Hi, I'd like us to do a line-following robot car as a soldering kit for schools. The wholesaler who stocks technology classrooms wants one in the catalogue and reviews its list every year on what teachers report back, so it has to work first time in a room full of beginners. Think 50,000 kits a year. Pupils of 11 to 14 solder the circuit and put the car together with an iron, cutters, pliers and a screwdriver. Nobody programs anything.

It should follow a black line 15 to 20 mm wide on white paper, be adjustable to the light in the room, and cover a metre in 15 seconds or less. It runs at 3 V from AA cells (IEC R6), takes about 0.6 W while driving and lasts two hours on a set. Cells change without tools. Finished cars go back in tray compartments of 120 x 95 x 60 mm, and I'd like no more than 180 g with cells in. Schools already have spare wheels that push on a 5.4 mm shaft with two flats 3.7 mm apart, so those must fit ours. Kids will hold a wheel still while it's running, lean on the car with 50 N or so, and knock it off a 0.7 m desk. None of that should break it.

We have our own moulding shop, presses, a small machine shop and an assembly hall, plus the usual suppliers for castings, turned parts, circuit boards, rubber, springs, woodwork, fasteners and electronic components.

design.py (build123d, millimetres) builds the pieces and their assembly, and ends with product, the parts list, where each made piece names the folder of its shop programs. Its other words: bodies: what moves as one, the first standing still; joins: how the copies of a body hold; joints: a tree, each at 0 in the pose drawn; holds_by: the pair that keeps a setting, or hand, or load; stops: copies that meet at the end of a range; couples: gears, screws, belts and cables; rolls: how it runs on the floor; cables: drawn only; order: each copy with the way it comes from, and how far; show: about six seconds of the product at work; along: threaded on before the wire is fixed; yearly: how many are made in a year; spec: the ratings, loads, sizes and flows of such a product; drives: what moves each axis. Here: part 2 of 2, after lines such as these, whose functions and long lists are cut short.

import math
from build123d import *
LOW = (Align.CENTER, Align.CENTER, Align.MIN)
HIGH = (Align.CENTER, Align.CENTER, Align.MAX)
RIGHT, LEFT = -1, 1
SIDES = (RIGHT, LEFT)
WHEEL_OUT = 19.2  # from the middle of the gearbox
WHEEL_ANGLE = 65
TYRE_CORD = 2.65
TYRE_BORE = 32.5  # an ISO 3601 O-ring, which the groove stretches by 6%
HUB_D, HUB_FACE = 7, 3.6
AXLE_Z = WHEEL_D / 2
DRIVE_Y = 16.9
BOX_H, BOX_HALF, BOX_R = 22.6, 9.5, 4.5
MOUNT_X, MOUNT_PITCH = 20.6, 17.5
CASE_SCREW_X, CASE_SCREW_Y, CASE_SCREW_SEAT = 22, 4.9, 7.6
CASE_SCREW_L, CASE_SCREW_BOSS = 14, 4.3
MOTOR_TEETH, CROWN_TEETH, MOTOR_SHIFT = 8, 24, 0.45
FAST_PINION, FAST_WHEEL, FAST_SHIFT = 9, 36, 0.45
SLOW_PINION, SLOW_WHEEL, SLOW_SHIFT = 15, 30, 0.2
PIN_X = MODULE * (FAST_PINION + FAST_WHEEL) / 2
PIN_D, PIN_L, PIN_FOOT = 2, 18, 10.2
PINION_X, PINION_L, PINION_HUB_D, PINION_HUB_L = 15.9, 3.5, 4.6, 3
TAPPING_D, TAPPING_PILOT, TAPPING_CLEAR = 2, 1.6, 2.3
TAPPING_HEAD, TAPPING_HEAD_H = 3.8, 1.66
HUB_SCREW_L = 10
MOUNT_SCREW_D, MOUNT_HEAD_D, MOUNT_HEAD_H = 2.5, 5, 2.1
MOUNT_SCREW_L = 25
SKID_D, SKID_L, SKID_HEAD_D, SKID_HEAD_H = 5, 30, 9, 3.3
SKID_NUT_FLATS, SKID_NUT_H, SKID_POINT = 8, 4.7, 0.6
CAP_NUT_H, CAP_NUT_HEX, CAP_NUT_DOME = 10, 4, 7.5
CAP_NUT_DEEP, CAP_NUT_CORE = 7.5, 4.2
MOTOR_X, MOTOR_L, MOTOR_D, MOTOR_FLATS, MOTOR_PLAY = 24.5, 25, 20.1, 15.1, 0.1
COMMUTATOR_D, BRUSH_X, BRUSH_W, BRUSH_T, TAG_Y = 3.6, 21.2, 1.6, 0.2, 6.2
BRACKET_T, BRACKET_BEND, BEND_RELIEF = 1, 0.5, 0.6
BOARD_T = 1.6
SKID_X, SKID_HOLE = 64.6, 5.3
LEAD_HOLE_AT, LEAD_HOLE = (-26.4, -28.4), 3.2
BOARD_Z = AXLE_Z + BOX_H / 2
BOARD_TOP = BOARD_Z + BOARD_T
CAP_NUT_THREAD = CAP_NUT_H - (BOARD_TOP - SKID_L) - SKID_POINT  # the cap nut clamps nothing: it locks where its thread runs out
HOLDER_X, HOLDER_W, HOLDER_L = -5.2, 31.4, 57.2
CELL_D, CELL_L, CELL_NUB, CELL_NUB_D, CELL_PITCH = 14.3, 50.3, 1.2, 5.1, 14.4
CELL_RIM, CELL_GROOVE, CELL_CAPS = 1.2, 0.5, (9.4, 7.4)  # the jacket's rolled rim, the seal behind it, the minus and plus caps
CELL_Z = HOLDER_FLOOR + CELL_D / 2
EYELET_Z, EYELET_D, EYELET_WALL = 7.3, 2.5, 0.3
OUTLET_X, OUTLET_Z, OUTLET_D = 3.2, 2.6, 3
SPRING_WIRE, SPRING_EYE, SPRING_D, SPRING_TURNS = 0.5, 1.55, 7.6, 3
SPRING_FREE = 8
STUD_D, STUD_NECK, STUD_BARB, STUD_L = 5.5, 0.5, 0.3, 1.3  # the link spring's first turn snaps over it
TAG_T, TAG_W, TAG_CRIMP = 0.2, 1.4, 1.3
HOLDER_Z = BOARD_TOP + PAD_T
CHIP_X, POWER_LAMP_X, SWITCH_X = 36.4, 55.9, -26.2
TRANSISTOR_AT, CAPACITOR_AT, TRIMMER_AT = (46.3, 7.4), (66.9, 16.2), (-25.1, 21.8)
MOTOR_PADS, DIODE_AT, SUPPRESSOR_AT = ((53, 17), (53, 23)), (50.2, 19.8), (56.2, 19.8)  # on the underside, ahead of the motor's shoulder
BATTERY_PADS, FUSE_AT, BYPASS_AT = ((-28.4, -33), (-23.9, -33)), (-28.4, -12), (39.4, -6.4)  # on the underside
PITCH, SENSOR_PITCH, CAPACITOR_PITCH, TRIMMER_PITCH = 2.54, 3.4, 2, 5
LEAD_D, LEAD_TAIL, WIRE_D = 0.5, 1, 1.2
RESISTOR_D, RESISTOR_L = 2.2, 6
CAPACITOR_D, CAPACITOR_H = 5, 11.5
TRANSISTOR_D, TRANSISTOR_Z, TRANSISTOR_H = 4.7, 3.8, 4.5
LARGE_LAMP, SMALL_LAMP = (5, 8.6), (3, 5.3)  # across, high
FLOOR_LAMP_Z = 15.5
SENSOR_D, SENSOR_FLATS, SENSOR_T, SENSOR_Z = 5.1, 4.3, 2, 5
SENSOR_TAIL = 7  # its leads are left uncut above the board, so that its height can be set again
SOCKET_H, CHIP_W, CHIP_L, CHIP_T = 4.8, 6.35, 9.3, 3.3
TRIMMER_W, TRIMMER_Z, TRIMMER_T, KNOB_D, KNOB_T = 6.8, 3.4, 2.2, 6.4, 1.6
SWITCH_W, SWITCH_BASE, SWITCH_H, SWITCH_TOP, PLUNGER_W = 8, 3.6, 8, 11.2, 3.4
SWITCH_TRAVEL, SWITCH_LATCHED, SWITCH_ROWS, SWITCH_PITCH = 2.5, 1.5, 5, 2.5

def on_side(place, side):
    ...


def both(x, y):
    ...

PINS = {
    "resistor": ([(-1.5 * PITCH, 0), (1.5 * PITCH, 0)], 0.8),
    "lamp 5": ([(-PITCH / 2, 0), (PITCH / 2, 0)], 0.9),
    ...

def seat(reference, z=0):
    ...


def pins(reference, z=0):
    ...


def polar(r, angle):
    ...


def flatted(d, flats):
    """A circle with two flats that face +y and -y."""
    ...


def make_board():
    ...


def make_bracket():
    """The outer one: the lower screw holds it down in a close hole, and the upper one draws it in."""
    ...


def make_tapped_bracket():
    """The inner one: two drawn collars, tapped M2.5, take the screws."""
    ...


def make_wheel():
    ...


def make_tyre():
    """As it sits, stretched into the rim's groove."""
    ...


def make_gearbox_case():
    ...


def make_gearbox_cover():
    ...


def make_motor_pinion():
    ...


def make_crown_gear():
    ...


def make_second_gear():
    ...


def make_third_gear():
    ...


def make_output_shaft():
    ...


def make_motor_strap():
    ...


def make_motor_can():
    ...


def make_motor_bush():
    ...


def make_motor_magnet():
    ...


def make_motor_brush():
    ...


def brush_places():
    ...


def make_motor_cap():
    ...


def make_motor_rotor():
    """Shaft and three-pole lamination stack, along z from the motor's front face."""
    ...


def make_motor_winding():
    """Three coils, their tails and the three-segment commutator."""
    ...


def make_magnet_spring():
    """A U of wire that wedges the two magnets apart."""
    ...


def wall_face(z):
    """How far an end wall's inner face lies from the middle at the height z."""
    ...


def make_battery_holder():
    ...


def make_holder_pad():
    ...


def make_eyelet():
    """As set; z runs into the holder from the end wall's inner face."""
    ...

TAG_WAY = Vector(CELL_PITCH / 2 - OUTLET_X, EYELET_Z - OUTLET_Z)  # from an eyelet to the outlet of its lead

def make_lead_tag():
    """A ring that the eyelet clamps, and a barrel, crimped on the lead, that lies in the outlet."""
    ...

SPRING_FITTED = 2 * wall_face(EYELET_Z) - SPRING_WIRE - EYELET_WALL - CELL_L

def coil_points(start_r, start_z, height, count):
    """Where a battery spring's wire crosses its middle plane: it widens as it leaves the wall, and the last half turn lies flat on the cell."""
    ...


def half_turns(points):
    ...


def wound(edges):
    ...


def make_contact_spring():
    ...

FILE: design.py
def make_link_spring():
    """One wire: an eye under the other cell's plus contact, a link along the wall, a first turn round the holder's stud, and the coil."""
    low, r = SPRING_WIRE / 2, (STUD_D + SPRING_WIRE) / 2
    slant = math.asin((r - SPRING_EYE) / CELL_PITCH)
    eye = Edge.make_three_point_arc(*(Vector(0, -CELL_PITCH, low) + polar(SPRING_EYE, k * math.pi / 4 - slant) for k in (-6, -3, 0)))
    turn = Edge.make_three_point_arc(*((*polar(r, angle), low) for angle in (-slant, math.pi / 2, math.pi)))
    coil = coil_points(SPRING_D / 2, low + 1.2 * SPRING_WIRE, SPRING_FITTED, 2 * SPRING_TURNS - 1)
    return wound([eye, Edge.make_line(eye @ 1, turn @ 0), turn, *half_turns([(-r, 0, low), *coil])])


def make_cell():
    """IEC R6 (AA)."""
    r, rim, shoulder = CELL_D / 2, CELL_D / 2 - CELL_RIM, CELL_L - CELL_NUB
    minus, plus = (d / 2 for d in CELL_CAPS)
    with BuildPart() as cell:
        with BuildSketch(Plane.XZ) as section:
            Polygon((0, 0), (minus, 0), (minus + CELL_GROOVE, CELL_GROOVE + 0.3), (rim - 0.2, CELL_GROOVE + 0.3), (rim, 0.3), (r, 0.3), (r, shoulder), (rim, shoulder), (rim - 0.2, shoulder - CELL_GROOVE),
                    (plus + CELL_GROOVE, shoulder - CELL_GROOVE), (plus, shoulder), (CELL_NUB_D / 2, shoulder), (CELL_NUB_D / 2, CELL_L), (0, CELL_L), align=None)
            fillet(section.vertices().group_by(Axis.X)[-1], 0.7)
            fillet([v for v in section.vertices() if v.X > 1 and v.Y > CELL_L - 0.1], 0.4)
        revolve(axis=Axis.Z)
    return cell.part


# ---------------------------------------------------------------- screws, nuts, pin

def pan_screw(d, length, head_d, head_h, point):
    with BuildPart() as screw:
        with BuildSketch(Plane.XZ):
            with BuildLine():
                Polyline((head_d / 2, head_h * 0.42), (head_d / 2, 0), (d / 2, 0), (d / 2, point[1] - length), (point[0], -length), (0, -length), (0, head_h), (head_d * 0.2, head_h))
                TangentArc((head_d * 0.2, head_h), (head_d / 2, head_h * 0.42), tangent=(1, 0))
            make_face()
        revolve(axis=Axis.Z)
        for plane in (Plane.XZ, Plane.YZ):  # cross recess
            with BuildSketch(plane):
                Polygon((-head_d * 0.1, head_h * 0.25), (head_d * 0.1, head_h * 0.25), (head_d * 0.3, head_h + 0.1), (-head_d * 0.3, head_h + 0.1), align=None)
            extrude(amount=head_d * 0.07, both=True, mode=Mode.SUBTRACT)
    return screw.part


def make_mount_screw():
    return pan_screw(MOUNT_SCREW_D, MOUNT_SCREW_L, MOUNT_HEAD_D, MOUNT_HEAD_H, (0.95, 0.3))


def make_case_screw():
    return pan_screw(TAPPING_D, CASE_SCREW_L, TAPPING_HEAD, TAPPING_HEAD_H, (0.2, 1.6))


def make_hub_screw():
    return pan_screw(TAPPING_D, HUB_SCREW_L, TAPPING_HEAD, TAPPING_HEAD_H, (0.2, 1.6))


def make_skid_bolt():
    return pan_screw(SKID_D, SKID_L, SKID_HEAD_D, SKID_HEAD_H, (SKID_D / 2 - SKID_POINT, SKID_POINT))


def hexagon(flats, height):
    corner = flats / math.sqrt(3)
    with BuildPart() as blank:
        with BuildSketch(Plane.XZ):
            Polygon((0, 0), (flats / 2 - 0.1, 0), (corner + 0.1, flats / 14), (corner + 0.1, height - flats / 14), (flats / 2 - 0.1, height), (0, height), align=None)
        revolve(axis=Axis.Z)
        with BuildSketch():
            RegularPolygon(corner, 6)
        extrude(amount=height, mode=Mode.INTERSECT)
    return blank.part


def make_skid_nut():
    with BuildPart() as nut:
        add(hexagon(SKID_NUT_FLATS, SKID_NUT_H))
        Hole(SKID_D / 2)
    return nut.part


def make_cap_nut():
    dome = CAP_NUT_DOME / 2
    with BuildPart() as nut:
        add(hexagon(SKID_NUT_FLATS, CAP_NUT_HEX))
        with BuildSketch(Plane.XZ):
            with BuildLine():
                Polyline((0, CAP_NUT_H), (0, CAP_NUT_HEX), (dome, CAP_NUT_HEX), (dome, CAP_NUT_H - dome))
                RadiusArc((dome, CAP_NUT_H - dome), (0, CAP_NUT_H), -dome)
            make_face()
        revolve(axis=Axis.Z)
        Cylinder(SKID_D / 2, CAP_NUT_THREAD, align=LOW, mode=Mode.SUBTRACT)
        with Locations((0, 0, CAP_NUT_THREAD)):
            Cone(SKID_D / 2, SKID_D / 2 - SKID_POINT, SKID_POINT, align=LOW, mode=Mode.SUBTRACT)
        Cylinder(CAP_NUT_CORE / 2, CAP_NUT_DEEP, align=LOW, mode=Mode.SUBTRACT)
    return nut.part


def make_gear_pin():
    with BuildPart() as pin:
        Cylinder(PIN_D / 2, PIN_L, align=LOW)
        chamfer(pin.edges().filter_by(GeomType.CIRCLE), 0.2)
    return pin.part


# ---------------------------------------------------------------- electronic parts; z = 0 is the top of the board

def legs(kind, top, d=LEAD_D):
    """A part's clipped leads, from the height top down through the board."""
    with BuildPart() as leads, Locations(*[(x, y, top) for x, y in PINS[kind][0]]):
        Cylinder(d / 2, top + BOARD_T + LEAD_TAIL, align=HIGH)
    return leads.part


def make_resistor():
    r, waist, half, span = RESISTOR_D / 2, RESISTOR_D / 2 - 0.2, RESISTOR_L / 2, PINS["resistor"][0][1][0]
    with BuildPart() as resistor:
        with BuildSketch(Plane.XZ.shift_origin((0, 0, r))) as section:
            Polygon((-half, 0), (half, 0), (half, r), (half - 1.5, r), (half - 1.9, waist), (1.9 - half, waist), (1.5 - half, r), (-half, r), align=None)
            fillet([v for v in section.vertices() if abs(v.X) > half - 0.1 and v.Y > 0.1], 0.75)
        revolve(axis=Axis((0, 0, r), (1, 0, 0)))
        with BuildLine(Plane.XZ) as path:
            FilletPolyline((-span, -BOARD_T - LEAD_TAIL), (-span, r), (span, r), (span, -BOARD_T - LEAD_TAIL), radius=0.6)
        with BuildSketch(Plane((-span, 0, -BOARD_T - LEAD_TAIL))):
            Circle(LEAD_D / 2)
        sweep(path=path.wire())
    return resistor.part


def make_capacitor():
    r = CAPACITOR_D / 2
    with BuildPart() as capacitor:
        Cylinder(r, CAPACITOR_H, align=LOW)
        fillet(capacitor.edges().filter_by(GeomType.CIRCLE), 0.45)
        with Locations((0, 0, 1.7)):  # crimp round the bung
            Torus(r + 0.35, 0.6, mode=Mode.SUBTRACT)
        with Locations((0, 0, CAPACITOR_H)):  # the sleeve ends on the can's top
            Hole(r - 0.7, 0.15)
        add(legs("capacitor", 0))
    return capacitor.part


def lamp_body(d, height):
    with BuildPart() as lamp:
        Cylinder(d / 2, height, align=LOW)
        fillet(lamp.edges().sort_by(Axis.Z)[-1], d / 2 - 0.05)
        Cylinder(d / 2 + 0.4, 1, align=LOW)
    return lamp.part


def make_power_lamp():
    with BuildPart() as lamp:
        add([lamp_body(*LARGE_LAMP), legs("lamp 5", 0)])
    return lamp.part


def make_side_lamp():
    with BuildPart() as lamp:
        add([lamp_body(*SMALL_LAMP), legs("lamp 3", 0)])
    return lamp.part


def make_floor_lamp():
    return lamp_body(*LARGE_LAMP)


def long_lead(length):
    with BuildPart() as lead:
        Cylinder(LEAD_D / 2, length, align=LOW)
    return lead.part


def make_floor_lamp_lead():
    return long_lead(BOARD_TOP + LEAD_TAIL / 2 - FLOOR_LAMP_Z)


def make_photoresistor():
    with BuildPart() as cell:
        extrude(flatted(SENSOR_D, SENSOR_FLATS), SENSOR_T)
        fillet(cell.faces().sort_by(Axis.Z)[0].edges(), 0.3)
    return cell.part


def make_photoresistor_lead():
    return long_lead(BOARD_TOP + SENSOR_TAIL - SENSOR_Z - SENSOR_T)


def make_transistor():
    """TO-92."""
    with BuildPart() as body:
        with BuildSketch(Plane.XY.offset(TRANSISTOR_Z)):
            Circle(TRANSISTOR_D / 2)
            with Locations((0, 1)):
                Rectangle(TRANSISTOR_D + 1, TRANSISTOR_D, mode=Mode.INTERSECT)
        extrude(amount=TRANSISTOR_H)
    return body.part


def make_transistor_leg():
    """An outer leg, spread to the board's pitch."""
    with BuildPart() as leg:
        with BuildLine(Plane.XZ) as path:
            FilletPolyline((PITCH, -BOARD_T - LEAD_TAIL), (PITCH, 0.6), (PITCH / 2, TRANSISTOR_Z - 0.7), (PITCH / 2, TRANSISTOR_Z), radius=0.8)
        with BuildSketch(Plane((PITCH, 0, -BOARD_T - LEAD_TAIL))):
            Circle(LEAD_D / 2)
        sweep(path=path.wire())
    return leg.part


def make_transistor_base_leg():
    return long_lead(TRANSISTOR_Z + BOARD_T + LEAD_TAIL)


def make_chip_socket():
    """DIP-8, rows 7.62 apart."""
    with BuildPart() as socket:
        Box(4 * PITCH, 4 * PITCH, SOCKET_H, align=LOW)
        with Locations((0, 0, SOCKET_H)):
            Box(5.2, 4 * PITCH, 1.2, align=HIGH, mode=Mode.SUBTRACT)
            with Locations(*PINS["socket"][0]):
                Box(0.26, 0.55, 3.2, align=HIGH, mode=Mode.SUBTRACT)
        with Locations((0, 2 * PITCH)):  # notch at pin 1
            Cylinder(1, SOCKET_H, align=LOW, mode=Mode.SUBTRACT)
        add(legs("socket", 0))
    return socket.part


def make_comparator():
    with BuildPart() as chip:
        with BuildSketch(Plane.XY.offset(SOCKET_H + CHIP_T / 2)):
            Rectangle(CHIP_W, CHIP_L)
        extrude(amount=CHIP_T / 2, both=True, taper=8)
        with Locations((0, CHIP_L / 2, SOCKET_H + CHIP_T)):
            Hole(0.9, 0.6)
    return chip.part


def make_comparator_pin():
    row, top = 1.5 * PITCH, SOCKET_H + CHIP_T / 2 + 0.15
    with BuildPart() as pin:
        with BuildSketch(Plane.XZ) as section:
            Polygon((CHIP_W / 2 - 0.02, top), (CHIP_W / 2 - 0.02, top - 0.3), (row - 0.15, top - 0.3), (row - 0.15, SOCKET_H), (row + 0.15, SOCKET_H), (row + 0.15, top), align=None)
            fillet(section.vertices().sort_by_distance((row + 1, top + 1))[0], 0.5)
        extrude(amount=0.7, both=True)
        with Locations((row, 0, SOCKET_H)):
            Box(0.3, 0.5, 3, align=HIGH)
    return pin.part


def make_trimmer():
    half, cut = TRIMMER_W / 2, 1.5
    with BuildPart() as base:
        with BuildSketch(Plane.XY.offset(TRIMMER_Z)):
            Polygon((half, half), (-half, half), (-half, cut - half), (cut - half, -half), (half - cut, -half), (half, cut - half), align=None)
            Circle(1.05, mode=Mode.SUBTRACT)
        extrude(amount=TRIMMER_T)
    return base.part


def make_trimmer_leg():
    with BuildPart() as leg:
        Box(1.4, 0.3, TRIMMER_Z, align=LOW)
        Cylinder(0.4, BOARD_T + LEAD_TAIL, align=HIGH)
    return leg.part


def make_trimmer_rotor():
    top = TRIMMER_Z + TRIMMER_T
    with BuildPart() as rotor:
        with Locations((0, 0, top)):
            Cylinder(KNOB_D / 2, KNOB_T, align=LOW)
            chamfer(rotor.edges().sort_by(Axis.Z)[-1], 0.25)
            Cylinder(1, TRIMMER_T + 0.05, align=HIGH)
        with Locations((0, 0, TRIMMER_Z - 0.05)):
            Cylinder(1.5, 0.5, align=HIGH)
        with BuildSketch(Plane.XY.offset(top + KNOB_T)):
            Rectangle(4.4, 0.9)
            with Locations((0, 0.7)):
                Rectangle(0.9, 5.8)
        extrude(amount=-1.1, mode=Mode.SUBTRACT)
    return rotor.part


def make_switch_base():
    with BuildPart() as base:
        Box(SWITCH_W, SWITCH_W, SWITCH_BASE, align=LOW)
        add(switch_clips(), mode=Mode.SUBTRACT)
        add(legs("switch", 0, 0.6))
    return base.part


def switch_clips():
    with BuildPart() as clips:
        with BuildSketch(Plane.XZ):
            with Locations((0, SWITCH_BASE)):
                Rectangle(1.8, SWITCH_BASE - 1, align=(Align.CENTER, Align.MAX))
            with Locations((0, 1.4)):
                Rectangle(4.6, 1)
        extrude(amount=SWITCH_W / 2, both=True)
        Box(SWITCH_W, SWITCH_W - 1, SWITCH_H, align=LOW, mode=Mode.SUBTRACT)
    return clips.part


def make_switch_cover():
    with BuildPart() as cover:
        with Locations((0, 0, SWITCH_BASE)):
            Box(SWITCH_W, SWITCH_W, SWITCH_H - SWITCH_BASE, align=LOW)
            fillet(cover.edges().group_by(Axis.Z)[-1], 0.3)
            Box(SWITCH_W - 2.8, SWITCH_W - 2.8, SWITCH_H - SWITCH_BASE - 1, align=LOW, mode=Mode.SUBTRACT)
            Box(PLUNGER_W + 0.1, PLUNGER_W + 0.1, SWITCH_H, align=LOW, mode=Mode.SUBTRACT)
        add(switch_clips())
    return cover.part


def make_switch_plunger():
    foot = SWITCH_BASE + SWITCH_TRAVEL
    with BuildPart() as plunger:
        with Locations((0, 0, foot)):
            Box(3, 2.2, SWITCH_TOP - foot, align=LOW)
            chamfer(plunger.edges().group_by(Axis.Z)[-1], 0.25)
            Box(PLUNGER_W, PLUNGER_W, SWITCH_H + 1 - foot, align=LOW)
            Box(SWITCH_W - 2.9, SWITCH_W - 2.9, SWITCH_H - 1 - foot, align=LOW)
    return plunger.part


# ---------------------------------------------------------------- places

def drive(side):
    """A gearbox's frame: the same unit on both sides, turned over about its long axis."""
    return Location((0, side * DRIVE_Y, AXLE_Z), (-90 * side, 0, 0))


def meshing(teeth, turned, other_teeth, other_ahead):
    """The angle of a gear whose gap meets a tooth of its mate."""
    if other_ahead:
        return 180 + (180 - teeth * turned) / other_teeth
    return (180 - teeth * (turned - 180)) / other_teeth


THIRD_ANGLE = meshing(SLOW_WHEEL, WHEEL_ANGLE, SLOW_PINION, True)
SECOND_ANGLE = meshing(SLOW_WHEEL, THIRD_ANGLE, SLOW_PINION, False)
CROWN_ANGLE = meshing(FAST_WHEEL, SECOND_ANGLE, FAST_PINION, True)
ROTOR_ANGLE = (180 + CROWN_TEETH * CROWN_ANGLE) / MOTOR_TEETH


def rotor_place(side, x):
    return drive(side) * Pos(x, 0, 0) * Rot(ROTOR_ANGLE, 0, 0) * Rot(0, 90, 0)


def contact(x, side):
    """A contact's place on the inner face of an end wall, z into the holder."""
    return Location((HOLDER_X + x * CELL_PITCH / 2, side * wall_face(EYELET_Z), HOLDER_Z + EYELET_Z), (90 * side, 0, 0))


def tag_place(x, lift):
    return contact(x, RIGHT) * Pos(0, 0, lift) * Rot(0, 0, math.degrees(math.atan2(TAG_WAY.Y, -x * TAG_WAY.X)))


def bracket_place(side, face):
    """On a gearbox's outer (1) or inner (-1) face."""
    return Location((MOUNT_X, side * (DRIVE_Y + face * BOX_HALF), BOARD_TOP), (0, 0, 90 + 90 * face * side))


def cell_place(x):
    """The front cell has its plus end on the right, the rear cell on the left."""
    return Location((HOLDER_X + x * CELL_PITCH / 2, x * (wall_face(EYELET_Z) - SPRING_FITTED), HOLDER_Z + CELL_Z), (90 * x, 0, 0))


if __name__ == "__main__":
    bracket, wheel, tyre, case, cover, strap = make_bracket(), make_wheel(), make_tyre(), make_gearbox_case(), make_gearbox_cover(), make_motor_strap()
    pinion, crown, second, third, shaft, gear_pin = make_motor_pinion(), make_crown_gear(), make_second_gear(), make_third_gear(), make_output_shaft(), make_gear_pin()
    can, cap, bush, magnet, brush = make_motor_can(), make_motor_cap(), make_motor_bush(), make_motor_magnet(), make_motor_brush()
    rotor, winding, magnet_spring = make_motor_rotor(), make_motor_winding(), make_magnet_spring()
    tapped_bracket, mount_screw, case_screw, hub_screw = make_tapped_bracket(), make_mount_screw(), make_case_screw(), make_hub_screw()
    eyelet, tag, cell = make_eyelet(), make_lead_tag(), make_cell()
    resistor, capacitor, side_lamp, floor_lamp, lamp_lead = make_resistor(), make_capacitor(), make_side_lamp(), make_floor_lamp(), make_floor_lamp_lead()
    sensor, sensor_lead, chip_pin = make_photoresistor(), make_photoresistor_lead(), make_comparator_pin()
    transistor, outer_leg, base_leg = make_transistor(), make_transistor_leg(), make_transistor_base_leg()
    trimmer, trimmer_leg, trimmer_rotor = make_trimmer(), make_trimmer_leg(), make_trimmer_rotor()
    motors = [drive(side) * Pos(MOTOR_X, 0, 0) for side in SIDES]
    wheels = [drive(side) * Pos(0, 0, WHEEL_OUT) * Rot(0, 0, WHEEL_ANGLE) for side in SIDES]
    mounts = [drive(side) * Pos(MOUNT_X, -side * up * MOUNT_PITCH / 2, 0) for side in SIDES for up in (1, -1)]
    assembly = Compound(children=[
        Pos(0, 0, BOARD_Z) * make_board(),  # Board-1
        *[bracket_place(side, 1) * bracket for side in SIDES],  # Bracket
        *[bracket_place(side, -1) * tapped_bracket for side in SIDES],  # Tapped bracket
        *[place * Pos(0, 0, BOX_HALF + BRACKET_T) * Rot(0, 0, 30) * mount_screw for place in mounts],  # Mount screw
        *[drive(side) * Rot(180, 0, 0) * case for side in SIDES],  # Gearbox case
        *[drive(side) * cover for side in SIDES],  # Gearbox cover
        *[drive(side) * Pos(*place, CASE_SCREW_SEAT) * case_screw for side in SIDES for place in both(CASE_SCREW_X, CASE_SCREW_Y)],  # Case screw
        *[drive(side) * Pos(PIN_X, 0, PIN_FOOT - PIN_L) * gear_pin for side in SIDES],  # Gear pin
        *[rotor_place(side, PINION_X) * pinion for side in SIDES],  # Motor pinion
        *[drive(side) * Pos(PIN_X, 0, 0) * Rot(0, 0, CROWN_ANGLE) * crown for side in SIDES],  # Crown gear
        *[drive(side) * Rot(0, 0, SECOND_ANGLE) * second for side in SIDES],  # Second gear
        *[drive(side) * Pos(PIN_X, 0, 0) * Rot(0, 0, THIRD_ANGLE) * third for side in SIDES],  # Third gear
        *[drive(side) * Rot(0, 0, WHEEL_ANGLE) * shaft for side in SIDES],  # Output shaft
        *[drive(side) * strap for side in SIDES],  # Motor strap
        *[place * can for place in motors],  # Motor can
        *[place * cap for place in motors],  # Motor end cap
        *[place * bush for place in motors],  # Motor bush
        *[place * Rot(turn, 0, 0) * magnet for place in motors for turn in (0, 180)],  # Motor magnet
        *[place * magnet_spring for place in motors],  # Magnet spring
        *[place * at * brush for place in motors for at in brush_places()],  # Motor brush
        *[rotor_place(side, MOTOR_X) * rotor for side in SIDES],  # Motor rotor
        *[rotor_place(side, MOTOR_X) * winding for side in SIDES],  # Motor winding
        *[place * wheel for place in wheels],  # Wheel
        *[place * tyre for place in wheels],  # Tyre
        *[place * Pos(0, 0, HUB_FACE) * hub_screw for place in wheels],  # Hub screw
        Pos(SKID_X, 0, BOARD_TOP) * Rot(0, 0, 10) * make_skid_bolt(),  # Skid bolt-1
        Pos(SKID_X, 0, BOARD_Z) * Rot(180, 0, 0) * make_skid_nut(),  # Skid nut-1
        Pos(SKID_X, 0, CAP_NUT_H) * Rot(180, 0, 0) * make_cap_nut(),  # Skid cap nut-1
        Pos(HOLDER_X, 0, BOARD_TOP) * make_holder_pad(),  # Holder pad-1
        Pos(HOLDER_X, 0, HOLDER_Z) * make_battery_holder(),  # Battery holder-1
        *[contact(x, side) * Pos(0, 0, lift) * eyelet for x, side, lift in ((1, RIGHT, 0), (-1, RIGHT, TAG_T), (-1, LEFT, 0))],  # Eyelet
        *[tag_place(x, lift) * tag for x, lift in ((1, SPRING_WIRE - TAG_T), (-1, 0))],  # Lead tag
        contact(-1, RIGHT) * Pos(0, 0, TAG_T) * make_contact_spring(),  # Contact spring-1
        contact(1, LEFT) * Rot(0, 0, -90) * make_link_spring(),  # Link spring-1
        *[cell_place(x) * cell for x in (1, -1)],  # Cell
        *[seat(name, BOARD_TOP) * resistor for name in ("R5", "R6", "R11", "R12")],  # Resistor 51R
        *[seat(name, BOARD_TOP) * resistor for name in ("R9", "R10")],  # Resistor 120R
        seat("R15", BOARD_TOP) * resistor,  # Resistor 220R-1
        *[seat(name, BOARD_TOP) * resistor for name in ("R7", "R8")],  # Resistor 1k
        *[seat(name, BOARD_TOP) * resistor for name in ("R3", "R4")],  # Resistor 3k3
        *[seat(name, BOARD_TOP) * capacitor for name in ("C1", "C2")],  # Capacitor
        seat("D3", BOARD_TOP) * make_power_lamp(),  # Power LED-1
        *[seat(name, BOARD_TOP) * side_lamp for name in ("D1", "D2")],  # Side LED
        *[seat(name, FLOOR_LAMP_Z) * Rot(180, 0, 0) * floor_lamp for name in ("D4", "D5")],  # Floor LED
        *[pin * lamp_lead for name in ("D4", "D5") for pin in pins(name, FLOOR_LAMP_Z)],  # Floor LED lead
        *[seat(name, SENSOR_Z) * sensor for name in ("R13", "R14")],  # Photoresistor
        *[pin * sensor_lead for name in ("R13", "R14") for pin in pins(name, SENSOR_Z + SENSOR_T)],  # Photoresistor lead
        *[seat(name, BOARD_TOP) * transistor for name in ("Q1", "Q2")],  # Transistor
        *[seat(name, BOARD_TOP) * Rot(0, 0, turn) * outer_leg for name in ("Q1", "Q2") for turn in (0, 180)],  # Transistor outer leg
        *[seat(name, BOARD_Z - LEAD_TAIL) * base_leg for name in ("Q1", "Q2")],  # Transistor base leg
        seat("U1", BOARD_TOP) * make_chip_socket(),  # Chip socket-1
        seat("U1", BOARD_TOP) * make_comparator(),  # Comparator-1
        *[seat("U1", BOARD_TOP) * Pos(0, y, 0) * Rot(0, 0, 0 if x > 0 else 180) * chip_pin for x, y in PINS["socket"][0]],  # Comparator pin
        *[seat(name, BOARD_TOP) * trimmer for name in ("RV1", "RV2")],  # Trimmer
        *[pin * trimmer_leg for name in ("RV1", "RV2") for pin in pins(name, BOARD_TOP)],  # Trimmer leg
        *[seat(name, BOARD_TOP) * trimmer_rotor for name in ("RV1", "RV2")],  # Trimmer rotor
        seat("SW1", BOARD_TOP) * make_switch_base(),  # Switch base-1
        seat("SW1", BOARD_TOP) * make_switch_cover(),  # Switch cover-1
        seat("SW1", BOARD_TOP) * make_switch_plunger(),  # Switch plunger-1
    ])


# ---------------------------------------------------------------- product

HANDS = (("right", RIGHT, 1), ("left", LEFT, 2))
UP, DOWN, FORWARD = [0, 0, 1], [0, 0, -1], [1, 0, 0]
YELLOW, GEAR_WHITE = "#eedb12 plastic", "#f2f0e8 plastic"
MOTOR = "brushed DC motor, size 130, 3 V 0.25 A, 5300 rpm, knurled shaft"
FLOOR_LED, PHOTORESISTOR, TRANSISTOR = "red LED 5 mm 30 mA, long leads", "photoresistor GL5516", "PNP transistor SS8550, 1.5 A 1 W, TO-92"
COMPARATOR, TRIMMER, SWITCH = "dual comparator LM393, DIP-8", "trimmer potentiometer RM065 10 k, with friction wiper", "latching push switch 8 x 8, six pins, 1 A"


def made(folder, material, finish, **more):
    return {"folder": folder, "material": material, "finish": finish, **more}


def bought(name, finish, grams, **more):
    return {"bought": name, "finish": finish, "grams": grams, **more}


def copies(piece, n, count=1):
    """The copies of a piece that belong to the n-th unit."""
    return [f"{piece}-{count * (n - 1) + k + 1}" for k in range(count)]


def put(names, way=None, travel=30):
    names = [names] if isinstance(names, str) else names
    return {"put": names, "from": way, "travel": travel} if way else {"put": names}


def rotor_parts(n):
    return [f"Motor rotor-{n}", f"Motor winding-{n}"]


def gear_motor_steps(side, n):
    """Built in the cover, so that each gear finds its axle there and the motor meshes in view; the case closes it."""
    out, inward = [0, side, 0], [0, -side, 0]
    motor = [f"Motor can-{n}", f"Motor end cap-{n}", f"Motor bush-{n}", f"Magnet spring-{n}", *copies("Motor magnet", n, 2), *copies("Motor brush", n, 2), *rotor_parts(n)]
    return [put(f"Gearbox cover-{n}"), *(put(f"{piece}-{n}", inward) for piece in ("Gear pin", "Output shaft", "Third gear", "Second gear")),
            {"group": f"motor {n}", "steps": [put(motor), put(f"Motor pinion-{n}", [-1, 0, 0], 10)]}, put(f"@motor {n}", inward),
            put(f"Crown gear-{n}", inward), put(f"Gearbox case-{n}", inward), put(copies("Case screw", n, 2), out), put(f"Motor strap-{n}", FORWARD)]


def mounting_steps(side, n):
    out = [0, side, 0]
    return [put(f"Tapped bracket-{n}", UP), {"group": f"gear motor {n}", "steps": gear_motor_steps(side, n)}, put(f"@gear motor {n}", out, 45), put(f"Bracket-{n}", out),
            put(copies("Mount screw", n, 2), out)]

def wheel_steps(side, n):
    out = [0, side, 0]
    return [{"group": f"wheel {n}", "steps": [put(f"Wheel-{n}"), put(f"Tyre-{n}", out, 10)]}, put(f"@wheel {n}", out, 15), put(f"Hub screw-{n}", out, 12)]


def drive_joints(hand, side):
    y = side * DRIVE_Y
    hinges = (("wheel", [0, side * (DRIVE_Y + WHEEL_OUT), AXLE_Z], [0, 1, 0]), ("third gear", [PIN_X, y, AXLE_Z], [0, 1, 0]), ("second gear", [0, y, AXLE_Z], [0, 1, 0]),
              ("crown gear", [PIN_X, y, AXLE_Z], [0, 1, 0]), ("rotor", [MOTOR_X, y, AXLE_Z], FORWARD))
    return [{"name": f"{hand} {name}", "type": "hinge", "on": "chassis", "moves": f"{hand} {name}", "at": at, "axis": axis} for name, at, axis in hinges]


def gear_couples(hand, side, n):
    stages = (("third gear", "wheel", -SLOW_WHEEL / SLOW_PINION, "Third gear", "Output shaft"), ("second gear", "third gear", -SLOW_WHEEL / SLOW_PINION, "Second gear", "Third gear"),
              ("crown gear", "second gear", -FAST_WHEEL / FAST_PINION, "Crown gear", "Second gear"), ("rotor", "crown gear", side * CROWN_TEETH / MOTOR_TEETH, "Motor pinion", "Crown gear"))
    return [{"follows": f"{hand} {a}", "drive": f"{hand} {b}", "ratio": ratio, "between": [f"{p}-{n}", f"{q}-{n}"]} for a, b, ratio, p, q in stages]


def lead(colour, points):
    """A stranded lead through these points, smooth from end to end."""
    ways = [Vector(points[min(k + 1, len(points) - 1)]) - Vector(points[max(k - 1, 0)]) for k in range(len(points))]
    return {"d": WIRE_D, "finish": f"{colour} plastic", "through": [["chassis", list(point), list(way.normalized())] for point, way in zip(points, ways)]}


ON_PAD = BOARD_Z - WIRE_D / 2


def motor_leads(side):
    tag_x, tag_y = MOTOR_X + BRUSH_X, DRIVE_Y - MOTOR_FLATS / 2 - WIRE_D / 2 + 0.1
    routes = (("#f2c010", [(tag_x, tag_y, AXLE_Z + TAG_Y), (50, 7.6, 25.6), (54.5, 10.5, 24.4), (58.4, 15, 25), (59, 18, 28.2), (55.6, 16.8, 29.8), (*MOTOR_PADS[0], ON_PAD)]),
              ("#ee4a22", [(tag_x, tag_y, AXLE_Z - TAG_Y), (50.5, 7.6, 14.6), (54.6, 11, 18), (59, 16.6, 21.6), (61.6, 20.6, 25.6), (59.4, 22, 29), (*MOTOR_PADS[1], ON_PAD)]))
    return [lead(colour, [(x, side * y, z) for x, y, z in route]) for colour, route in routes]


def battery_lead(colour, x, over, under, pad):
    """From the barrel of its tag, out through the end wall, down the hole in the rear strip and round to its pad."""
    hole = (LEAD_HOLE_AT[0] - x * 0.5, LEAD_HOLE_AT[1] - x * 0.5)
    outlet = [(HOLDER_X + x * OUTLET_X, y, HOLDER_Z + OUTLET_Z) for y in (-wall_face(EYELET_Z) - TAG_T, -HOLDER_L / 2)]
    return lead(colour, [*outlet, *over, (*hole, BOARD_TOP), (*hole, BOARD_Z), *under, (*pad, ON_PAD)])


RESISTORS = [*copies("Resistor 51R", 1, 4), *copies("Resistor 120R", 1, 2), "Resistor 220R-1", *copies("Resistor 1k", 1, 2), *copies("Resistor 3k3", 1, 2)]
UPRIGHT_PARTS = ["Chip socket-1", "Power LED-1", *copies("Side LED", 1, 2), *copies("Capacitor", 1, 2)]
SOLDERED = [*RESISTORS, *UPRIGHT_PARTS, "Switch base-1", *copies("Trimmer leg", 1, 6), *copies("Transistor outer leg", 1, 4), *copies("Transistor base leg", 1, 2),
            *copies("Floor LED lead", 1, 4), *copies("Photoresistor lead", 1, 4)]

product = {
    "name": "Line-following robot car kit",
    "yearly": 50000,
    "pieces": {
        "Board": made("board", "FR4", "#0b7d70 plastic"),
        "Bracket": made("bracket", "steel DC01", "nickel"),
        "Tapped bracket": made("tapped_bracket", "steel HC420LA", "nickel"),  # its tab carries a load on the wheel
        "Wheel": made("wheel", "ABS", "#fdd006 plastic"),
        "Gearbox case": made("gearbox_case", "ABS", YELLOW),
        "Gearbox cover": made("gearbox_cover", "ABS", YELLOW),
        "Motor pinion": made("motor_pinion", "acetal (POM)", GEAR_WHITE),
        "Crown gear": made("crown_gear", "acetal (POM)", GEAR_WHITE),
        "Second gear": made("second_gear", "acetal (POM)", GEAR_WHITE),
        "Third gear": made("third_gear", "acetal (POM)", GEAR_WHITE),
        "Output shaft": made("output_shaft", "acetal (POM)", GEAR_WHITE),
        "Motor strap": made("motor_strap", "TPU", "clear"),
        "Battery holder": made("battery_holder", "ABS", "black plastic"),  # ABS, to which the tape sticks
        "Holder pad": made("holder_pad", "foam", "dark grey plastic"),  # adhesive on both faces
        "Mount screw": {"bought": f"ISO7045 M{MOUNT_SCREW_D}x{MOUNT_SCREW_L}", "finish": "nickel"},
        "Case screw": {"bought": f"TAPPING {TAPPING_D}x{CASE_SCREW_L}", "finish": "nickel"},
        "Hub screw": {"bought": f"TAPPING {TAPPING_D}x{HUB_SCREW_L}", "finish": "nickel"},
        "Gear pin": {"bought": f"ISO2338 {PIN_D}x{PIN_L}"},
        "Skid bolt": bought("pan head screw JIS B1111 M5 x 30, cross recess", "nickel", 5.2, material="steel",
                            threads=[{"male": True, "d": SKID_D, "pitch": 0.8, "from": [0, 0, 0], "to": [0, 0, -SKID_L]}]),
        "Skid nut": {"bought": f"ISO4032 M{SKID_D}", "finish": "nickel"},
        "Skid cap nut": bought(f"cap nut M{SKID_D}, {CAP_NUT_H} high, {CAP_NUT_DEEP} deep", "nickel", 2.3, material="steel",
                               threads=[{"male": False, "d": SKID_D, "pitch": 0.8, "from": [0, 0, 0], "to": [0, 0, CAP_NUT_THREAD]}]),
        "Motor can": bought(MOTOR, "zinc steel", 5.4, material="steel"),
        "Motor end cap": bought(MOTOR, "#d8261c plastic", 0.9),
        "Motor bush": bought(MOTOR, "bronze", 0.25),
        "Motor magnet": bought(MOTOR, "#38383c plastic", 2.1),
        "Motor brush": bought(MOTOR, "copper", 0.04),
        "Motor rotor": bought(MOTOR, "steel", 4.2, material="steel"),
        "Motor winding": bought(MOTOR, "copper", 1.8),
        "Magnet spring": bought(MOTOR, "steel", 0.1),
        "Tyre": bought(f"O-ring ISO 3601 {TYRE_BORE} x {TYRE_CORD}, silicone, stretched on the rim", "black rubber", 0.7, material="silicone"),
        "Lead tag": bought("crimp ring tag 2.6, angled, for 0.14 mm2 wire", "brass", 0.04, material="brass C260"),
        "Eyelet": bought("eyelet DIN 7340, 2.5 x 4", "brass", 0.12, material="brass C260", set=True),
        "Contact spring": bought(f"conical battery spring for AA, 0.5 wire, free length {SPRING_FREE}", "nickel", 0.12, material="spring steel", flexible=True),
        "Link spring": bought(f"battery spring with link for AA, 0.5 wire, free length {SPRING_FREE}", "nickel", 0.17, material="spring steel", flexible=True),
        "Cell": bought("alkaline cell AA (LR6), 1.5 V 2 Ah", "#e01820 paint", 23),
        **{f"Resistor {value}": bought(f"metal film resistor {value}, 0.25 W", "#2a8fd0 paint", 0.15) for value in ("51R", "120R", "220R", "1k", "3k3")},
        "Capacitor": bought("electrolytic capacitor 100 uF 25 V, 5 x 11", "#1c2226 plastic", 0.4),
        "Power LED": bought("red LED 5 mm 30 mA", "#d81418 plastic", 0.25),
        "Side LED": bought("green LED 3 mm 20 mA", "#58d060 plastic", 0.1),
        "Floor LED": bought(FLOOR_LED, "#e81418 plastic", 0.22),
        "Floor LED lead": bought(FLOOR_LED, "tin", 0.03),
        "Photoresistor": bought(PHOTORESISTOR, "#c47a66 plastic", 0.12),
        "Photoresistor lead": bought(PHOTORESISTOR, "tin", 0.04),
        "Transistor": bought(TRANSISTOR, "black plastic", 0.14),
        "Transistor outer leg": bought(TRANSISTOR, "tin", 0.01),
        "Transistor base leg": bought(TRANSISTOR, "tin", 0.01),
        "Chip socket": bought("chip socket DIP-8", "black plastic", 0.5),
        "Comparator": bought(COMPARATOR, "#26282a plastic", 0.4),
        "Comparator pin": bought(COMPARATOR, "tin", 0.01),
        "Trimmer": bought(TRIMMER, "#1446b8 plastic", 0.16),
        "Trimmer leg": bought(TRIMMER, "tin", 0.02),
        "Trimmer rotor": bought(TRIMMER, "#ecead8 plastic", 0.08),
        "Switch base": bought(SWITCH, "black plastic", 0.4),
        "Switch cover": bought(SWITCH, "#8e8c90 plastic", 0.25),
        "Switch plunger": bought(SWITCH, "white plastic", 0.1),
    },
    "bodies": {
        "chassis": ["Board-1"],
        **{f"{hand} wheel": [f"{piece}-{n}" for piece in ("Wheel", "Tyre", "Hub screw", "Output shaft")] for hand, _, n in HANDS},
        **{f"{hand} {piece.lower()}": [f"{piece}-{n}"] for hand, _, n in HANDS for piece in ("Third gear", "Second gear", "Crown gear")},
        **{f"{hand} rotor": [*rotor_parts(n), f"Motor pinion-{n}"] for hand, _, n in HANDS},
        **{f"{hand} trimmer": [f"Trimmer rotor-{n}"] for hand, _, n in HANDS},
        "switch": ["Switch plunger-1"],
    },
    "joins": [
        *([name, "Board-1", "solder"] for name in SOLDERED),
        *([pin, "Chip socket-1", "press"] for pin in copies("Comparator pin", 1, 8)),  # plugged into the socket's spring contacts
        ["Holder pad-1", "Board-1", "glue"], ["Battery holder-1", "Holder pad-1", "glue"],  # by the tape's own adhesive
        *([eyelet, "Battery holder-1", "stake"] for eyelet in copies("Eyelet", 1, 3)),
        ["Link spring-1", "Battery holder-1", "snap"],
        *([f"Gear pin-{n}", f"Gearbox cover-{n}", "press"] for _, _, n in HANDS),
        *([f"Motor pinion-{n}", f"Motor rotor-{n}", "press"] for _, _, n in HANDS),
        *([f"Tyre-{n}", f"Wheel-{n}", "snap"] for _, _, n in HANDS),  # stretched over the rim into its groove
        *([f"Motor strap-{n}", f"Gearbox {half}-{n}", "snap"] for _, _, n in HANDS for half in ("case", "cover")),  # stretched by hand over the hook
        *([cell, "Battery holder-1", "snap"] for cell in copies("Cell", 1, 2)),
    ],
    "joints": [
        *(joint for hand, side, _ in HANDS for joint in drive_joints(hand, side)),
        *({"name": f"{hand} trimmer", "type": "hinge", "on": "chassis", "moves": f"{hand} trimmer", "at": [*on_side(TRIMMER_AT, side), BOARD_TOP + TRIMMER_Z], "axis": UP,
           "range": [-105, 105], "holds_by": [f"Trimmer rotor-{n}", f"Trimmer-{n}"]} for hand, side, n in HANDS),  # its own wiper holds it, between its own stops
        {"name": "switch", "type": "slide", "on": "chassis", "moves": "switch", "at": [SWITCH_X, 0, BOARD_TOP + SWITCH_H], "axis": DOWN, "range": [0, SWITCH_TRAVEL],
         "holds_by": ["Switch plunger-1", "Switch cover-1"]},  # the switch's own spring and heart cam hold it up or latched
    ],
    "stops": [{"joint": "switch", "at": 0, "between": ["Switch plunger-1", "Switch cover-1"]}, {"joint": "switch", "at": SWITCH_TRAVEL, "between": ["Switch plunger-1", "Switch base-1"]}],
    "couples": [couple for hand, side, n in HANDS for couple in gear_couples(hand, side, n)],
    # Torques and free speed are the gear motor's at 3 V; the circuit drives each wheel forward only.
    "drives": [{"joint": f"{hand} wheel", "by": [f"Motor can-{n}", f"Motor rotor-{n}"], "rated": 0.02, "peak": 0.078, "speed": 660, "brake": False} for hand, _, n in HANDS],
    "rolls": {"along": FORWARD, "wheels": [[f"{hand} wheel", f"Tyre-{n}"] for hand, _, n in HANDS]},
    # One rail, 3 V, 0.2 A running and 0.65 A with a wheel stalled: two AA cells, red lead to J1.1, the resettable fuse F1 (0.75 A) and the latching switch SW1, which is the only stop; black lead to J1.2.
    # The fuse guards against a short only. C1 and C2 (100 uF each) lie across the rail, and C3 (100 nF) at the comparator's supply pin.
    # Right motor: Q1 (SS8550, 1.5 A) on comparator output 1, yellow and orange leads from J2. Left motor: Q2 on output 7, from J3.
    # The motors run in turn. Each takes 0.25 A at most in steady work and 0.57 A stalled, and has a diode and 100 nF across it.
    "cables": [
        battery_lead("#d81820", 1, [(-5.5, -31, 37), (-13, -31.4, 38.2), (-21.5, -30.6, 37), (-26, -29.2, 35)], [(-25, -26.4, 27.6), (-19.5, -22.6, 25.6), (-17, -23.4, 22.6), (-22, -27, 23), (-27.4, -31, 28)], BATTERY_PADS[0]),
        battery_lead("black", -1, [(-12, -31.2, 34.2), (-18, -31, 34.2), (-23.4, -28.6, 35)], [(-23.6, -24.6, 28.8), (-18.5, -21.4, 28.4), (-15.4, -23.6, 28), (-19, -26.4, 27.6), (-23.2, -30.2, 28.8)], BATTERY_PADS[1]),
        *(wire for side in SIDES for wire in motor_leads(side)),
    ],
    # The gear motors and the holder come ready built. The battery leads are crimped in their tags, so no iron touches the holder.
    # The motor leads are soldered to the motors' tags before these go on, and all leads to the board afterwards.
    # Each gear motor and its two tabs are squeezed onto the board while its screws are tightened, the lower one first.
    "order": [
        put("Board-1"), put(RESISTORS, UP, 10), put(UPRIGHT_PARTS, UP, 15), put(["Switch base-1", "Switch cover-1", "Switch plunger-1"], UP, 15),
        *(put([f"Trimmer-{n}", f"Trimmer rotor-{n}", *copies("Trimmer leg", n, 3)], UP, 15) for _, _, n in HANDS),
        *(put([f"Transistor-{n}", f"Transistor base leg-{n}", *copies("Transistor outer leg", n, 2)], UP, 15) for _, _, n in HANDS),
        put("Skid bolt-1", UP, 35), put("Skid nut-1", DOWN, 35), put("Skid cap nut-1", DOWN, 12),
        *(put([f"{piece}-{n}", *copies(f"{piece} lead", n, 2)], DOWN, 35) for piece in ("Photoresistor", "Floor LED") for _, _, n in HANDS),
        {"group": "holder", "steps": [put("Battery holder-1"), put(copies("Lead tag", 1, 2), [0, 1, 0], 10), put("Contact spring-1", [0, 1, 0], 10), put("Link spring-1", [0, -1, 0], 10),
                                      put(copies("Eyelet", 1, 2), [0, 1, 0], 10), put("Eyelet-3", [0, -1, 0], 10)]},
        put("Holder pad-1", UP, 10), put("@holder", UP, 20),
        *(step for _, side, n in HANDS for step in mounting_steps(side, n)),
        *(step for _, side, n in HANDS for step in wheel_steps(side, n)),
        put(["Comparator-1", *copies("Comparator pin", 1, 8)], UP, 10),
        *(put(cell, UP, 20) for cell in copies("Cell", 1, 2)),
    ],
    "show": [
        {"move": {"switch": SWITCH_TRAVEL}, "seconds": 0.3},
        {"move": {"switch": SWITCH_LATCHED}, "seconds": 0.2},
        {"light": True, "seconds": 0.3},
        {"move": {"right trimmer": 60, "left trimmer": -60}, "seconds": 0.7},
        {"move": {"roll": 260}, "seconds": 4.5, "steady": True},
    ],
    "spec": {"size": [105, 83, 49], "grams": 165,
             "volts": 3, "watts": 0.6, "run_hours": 2},
}
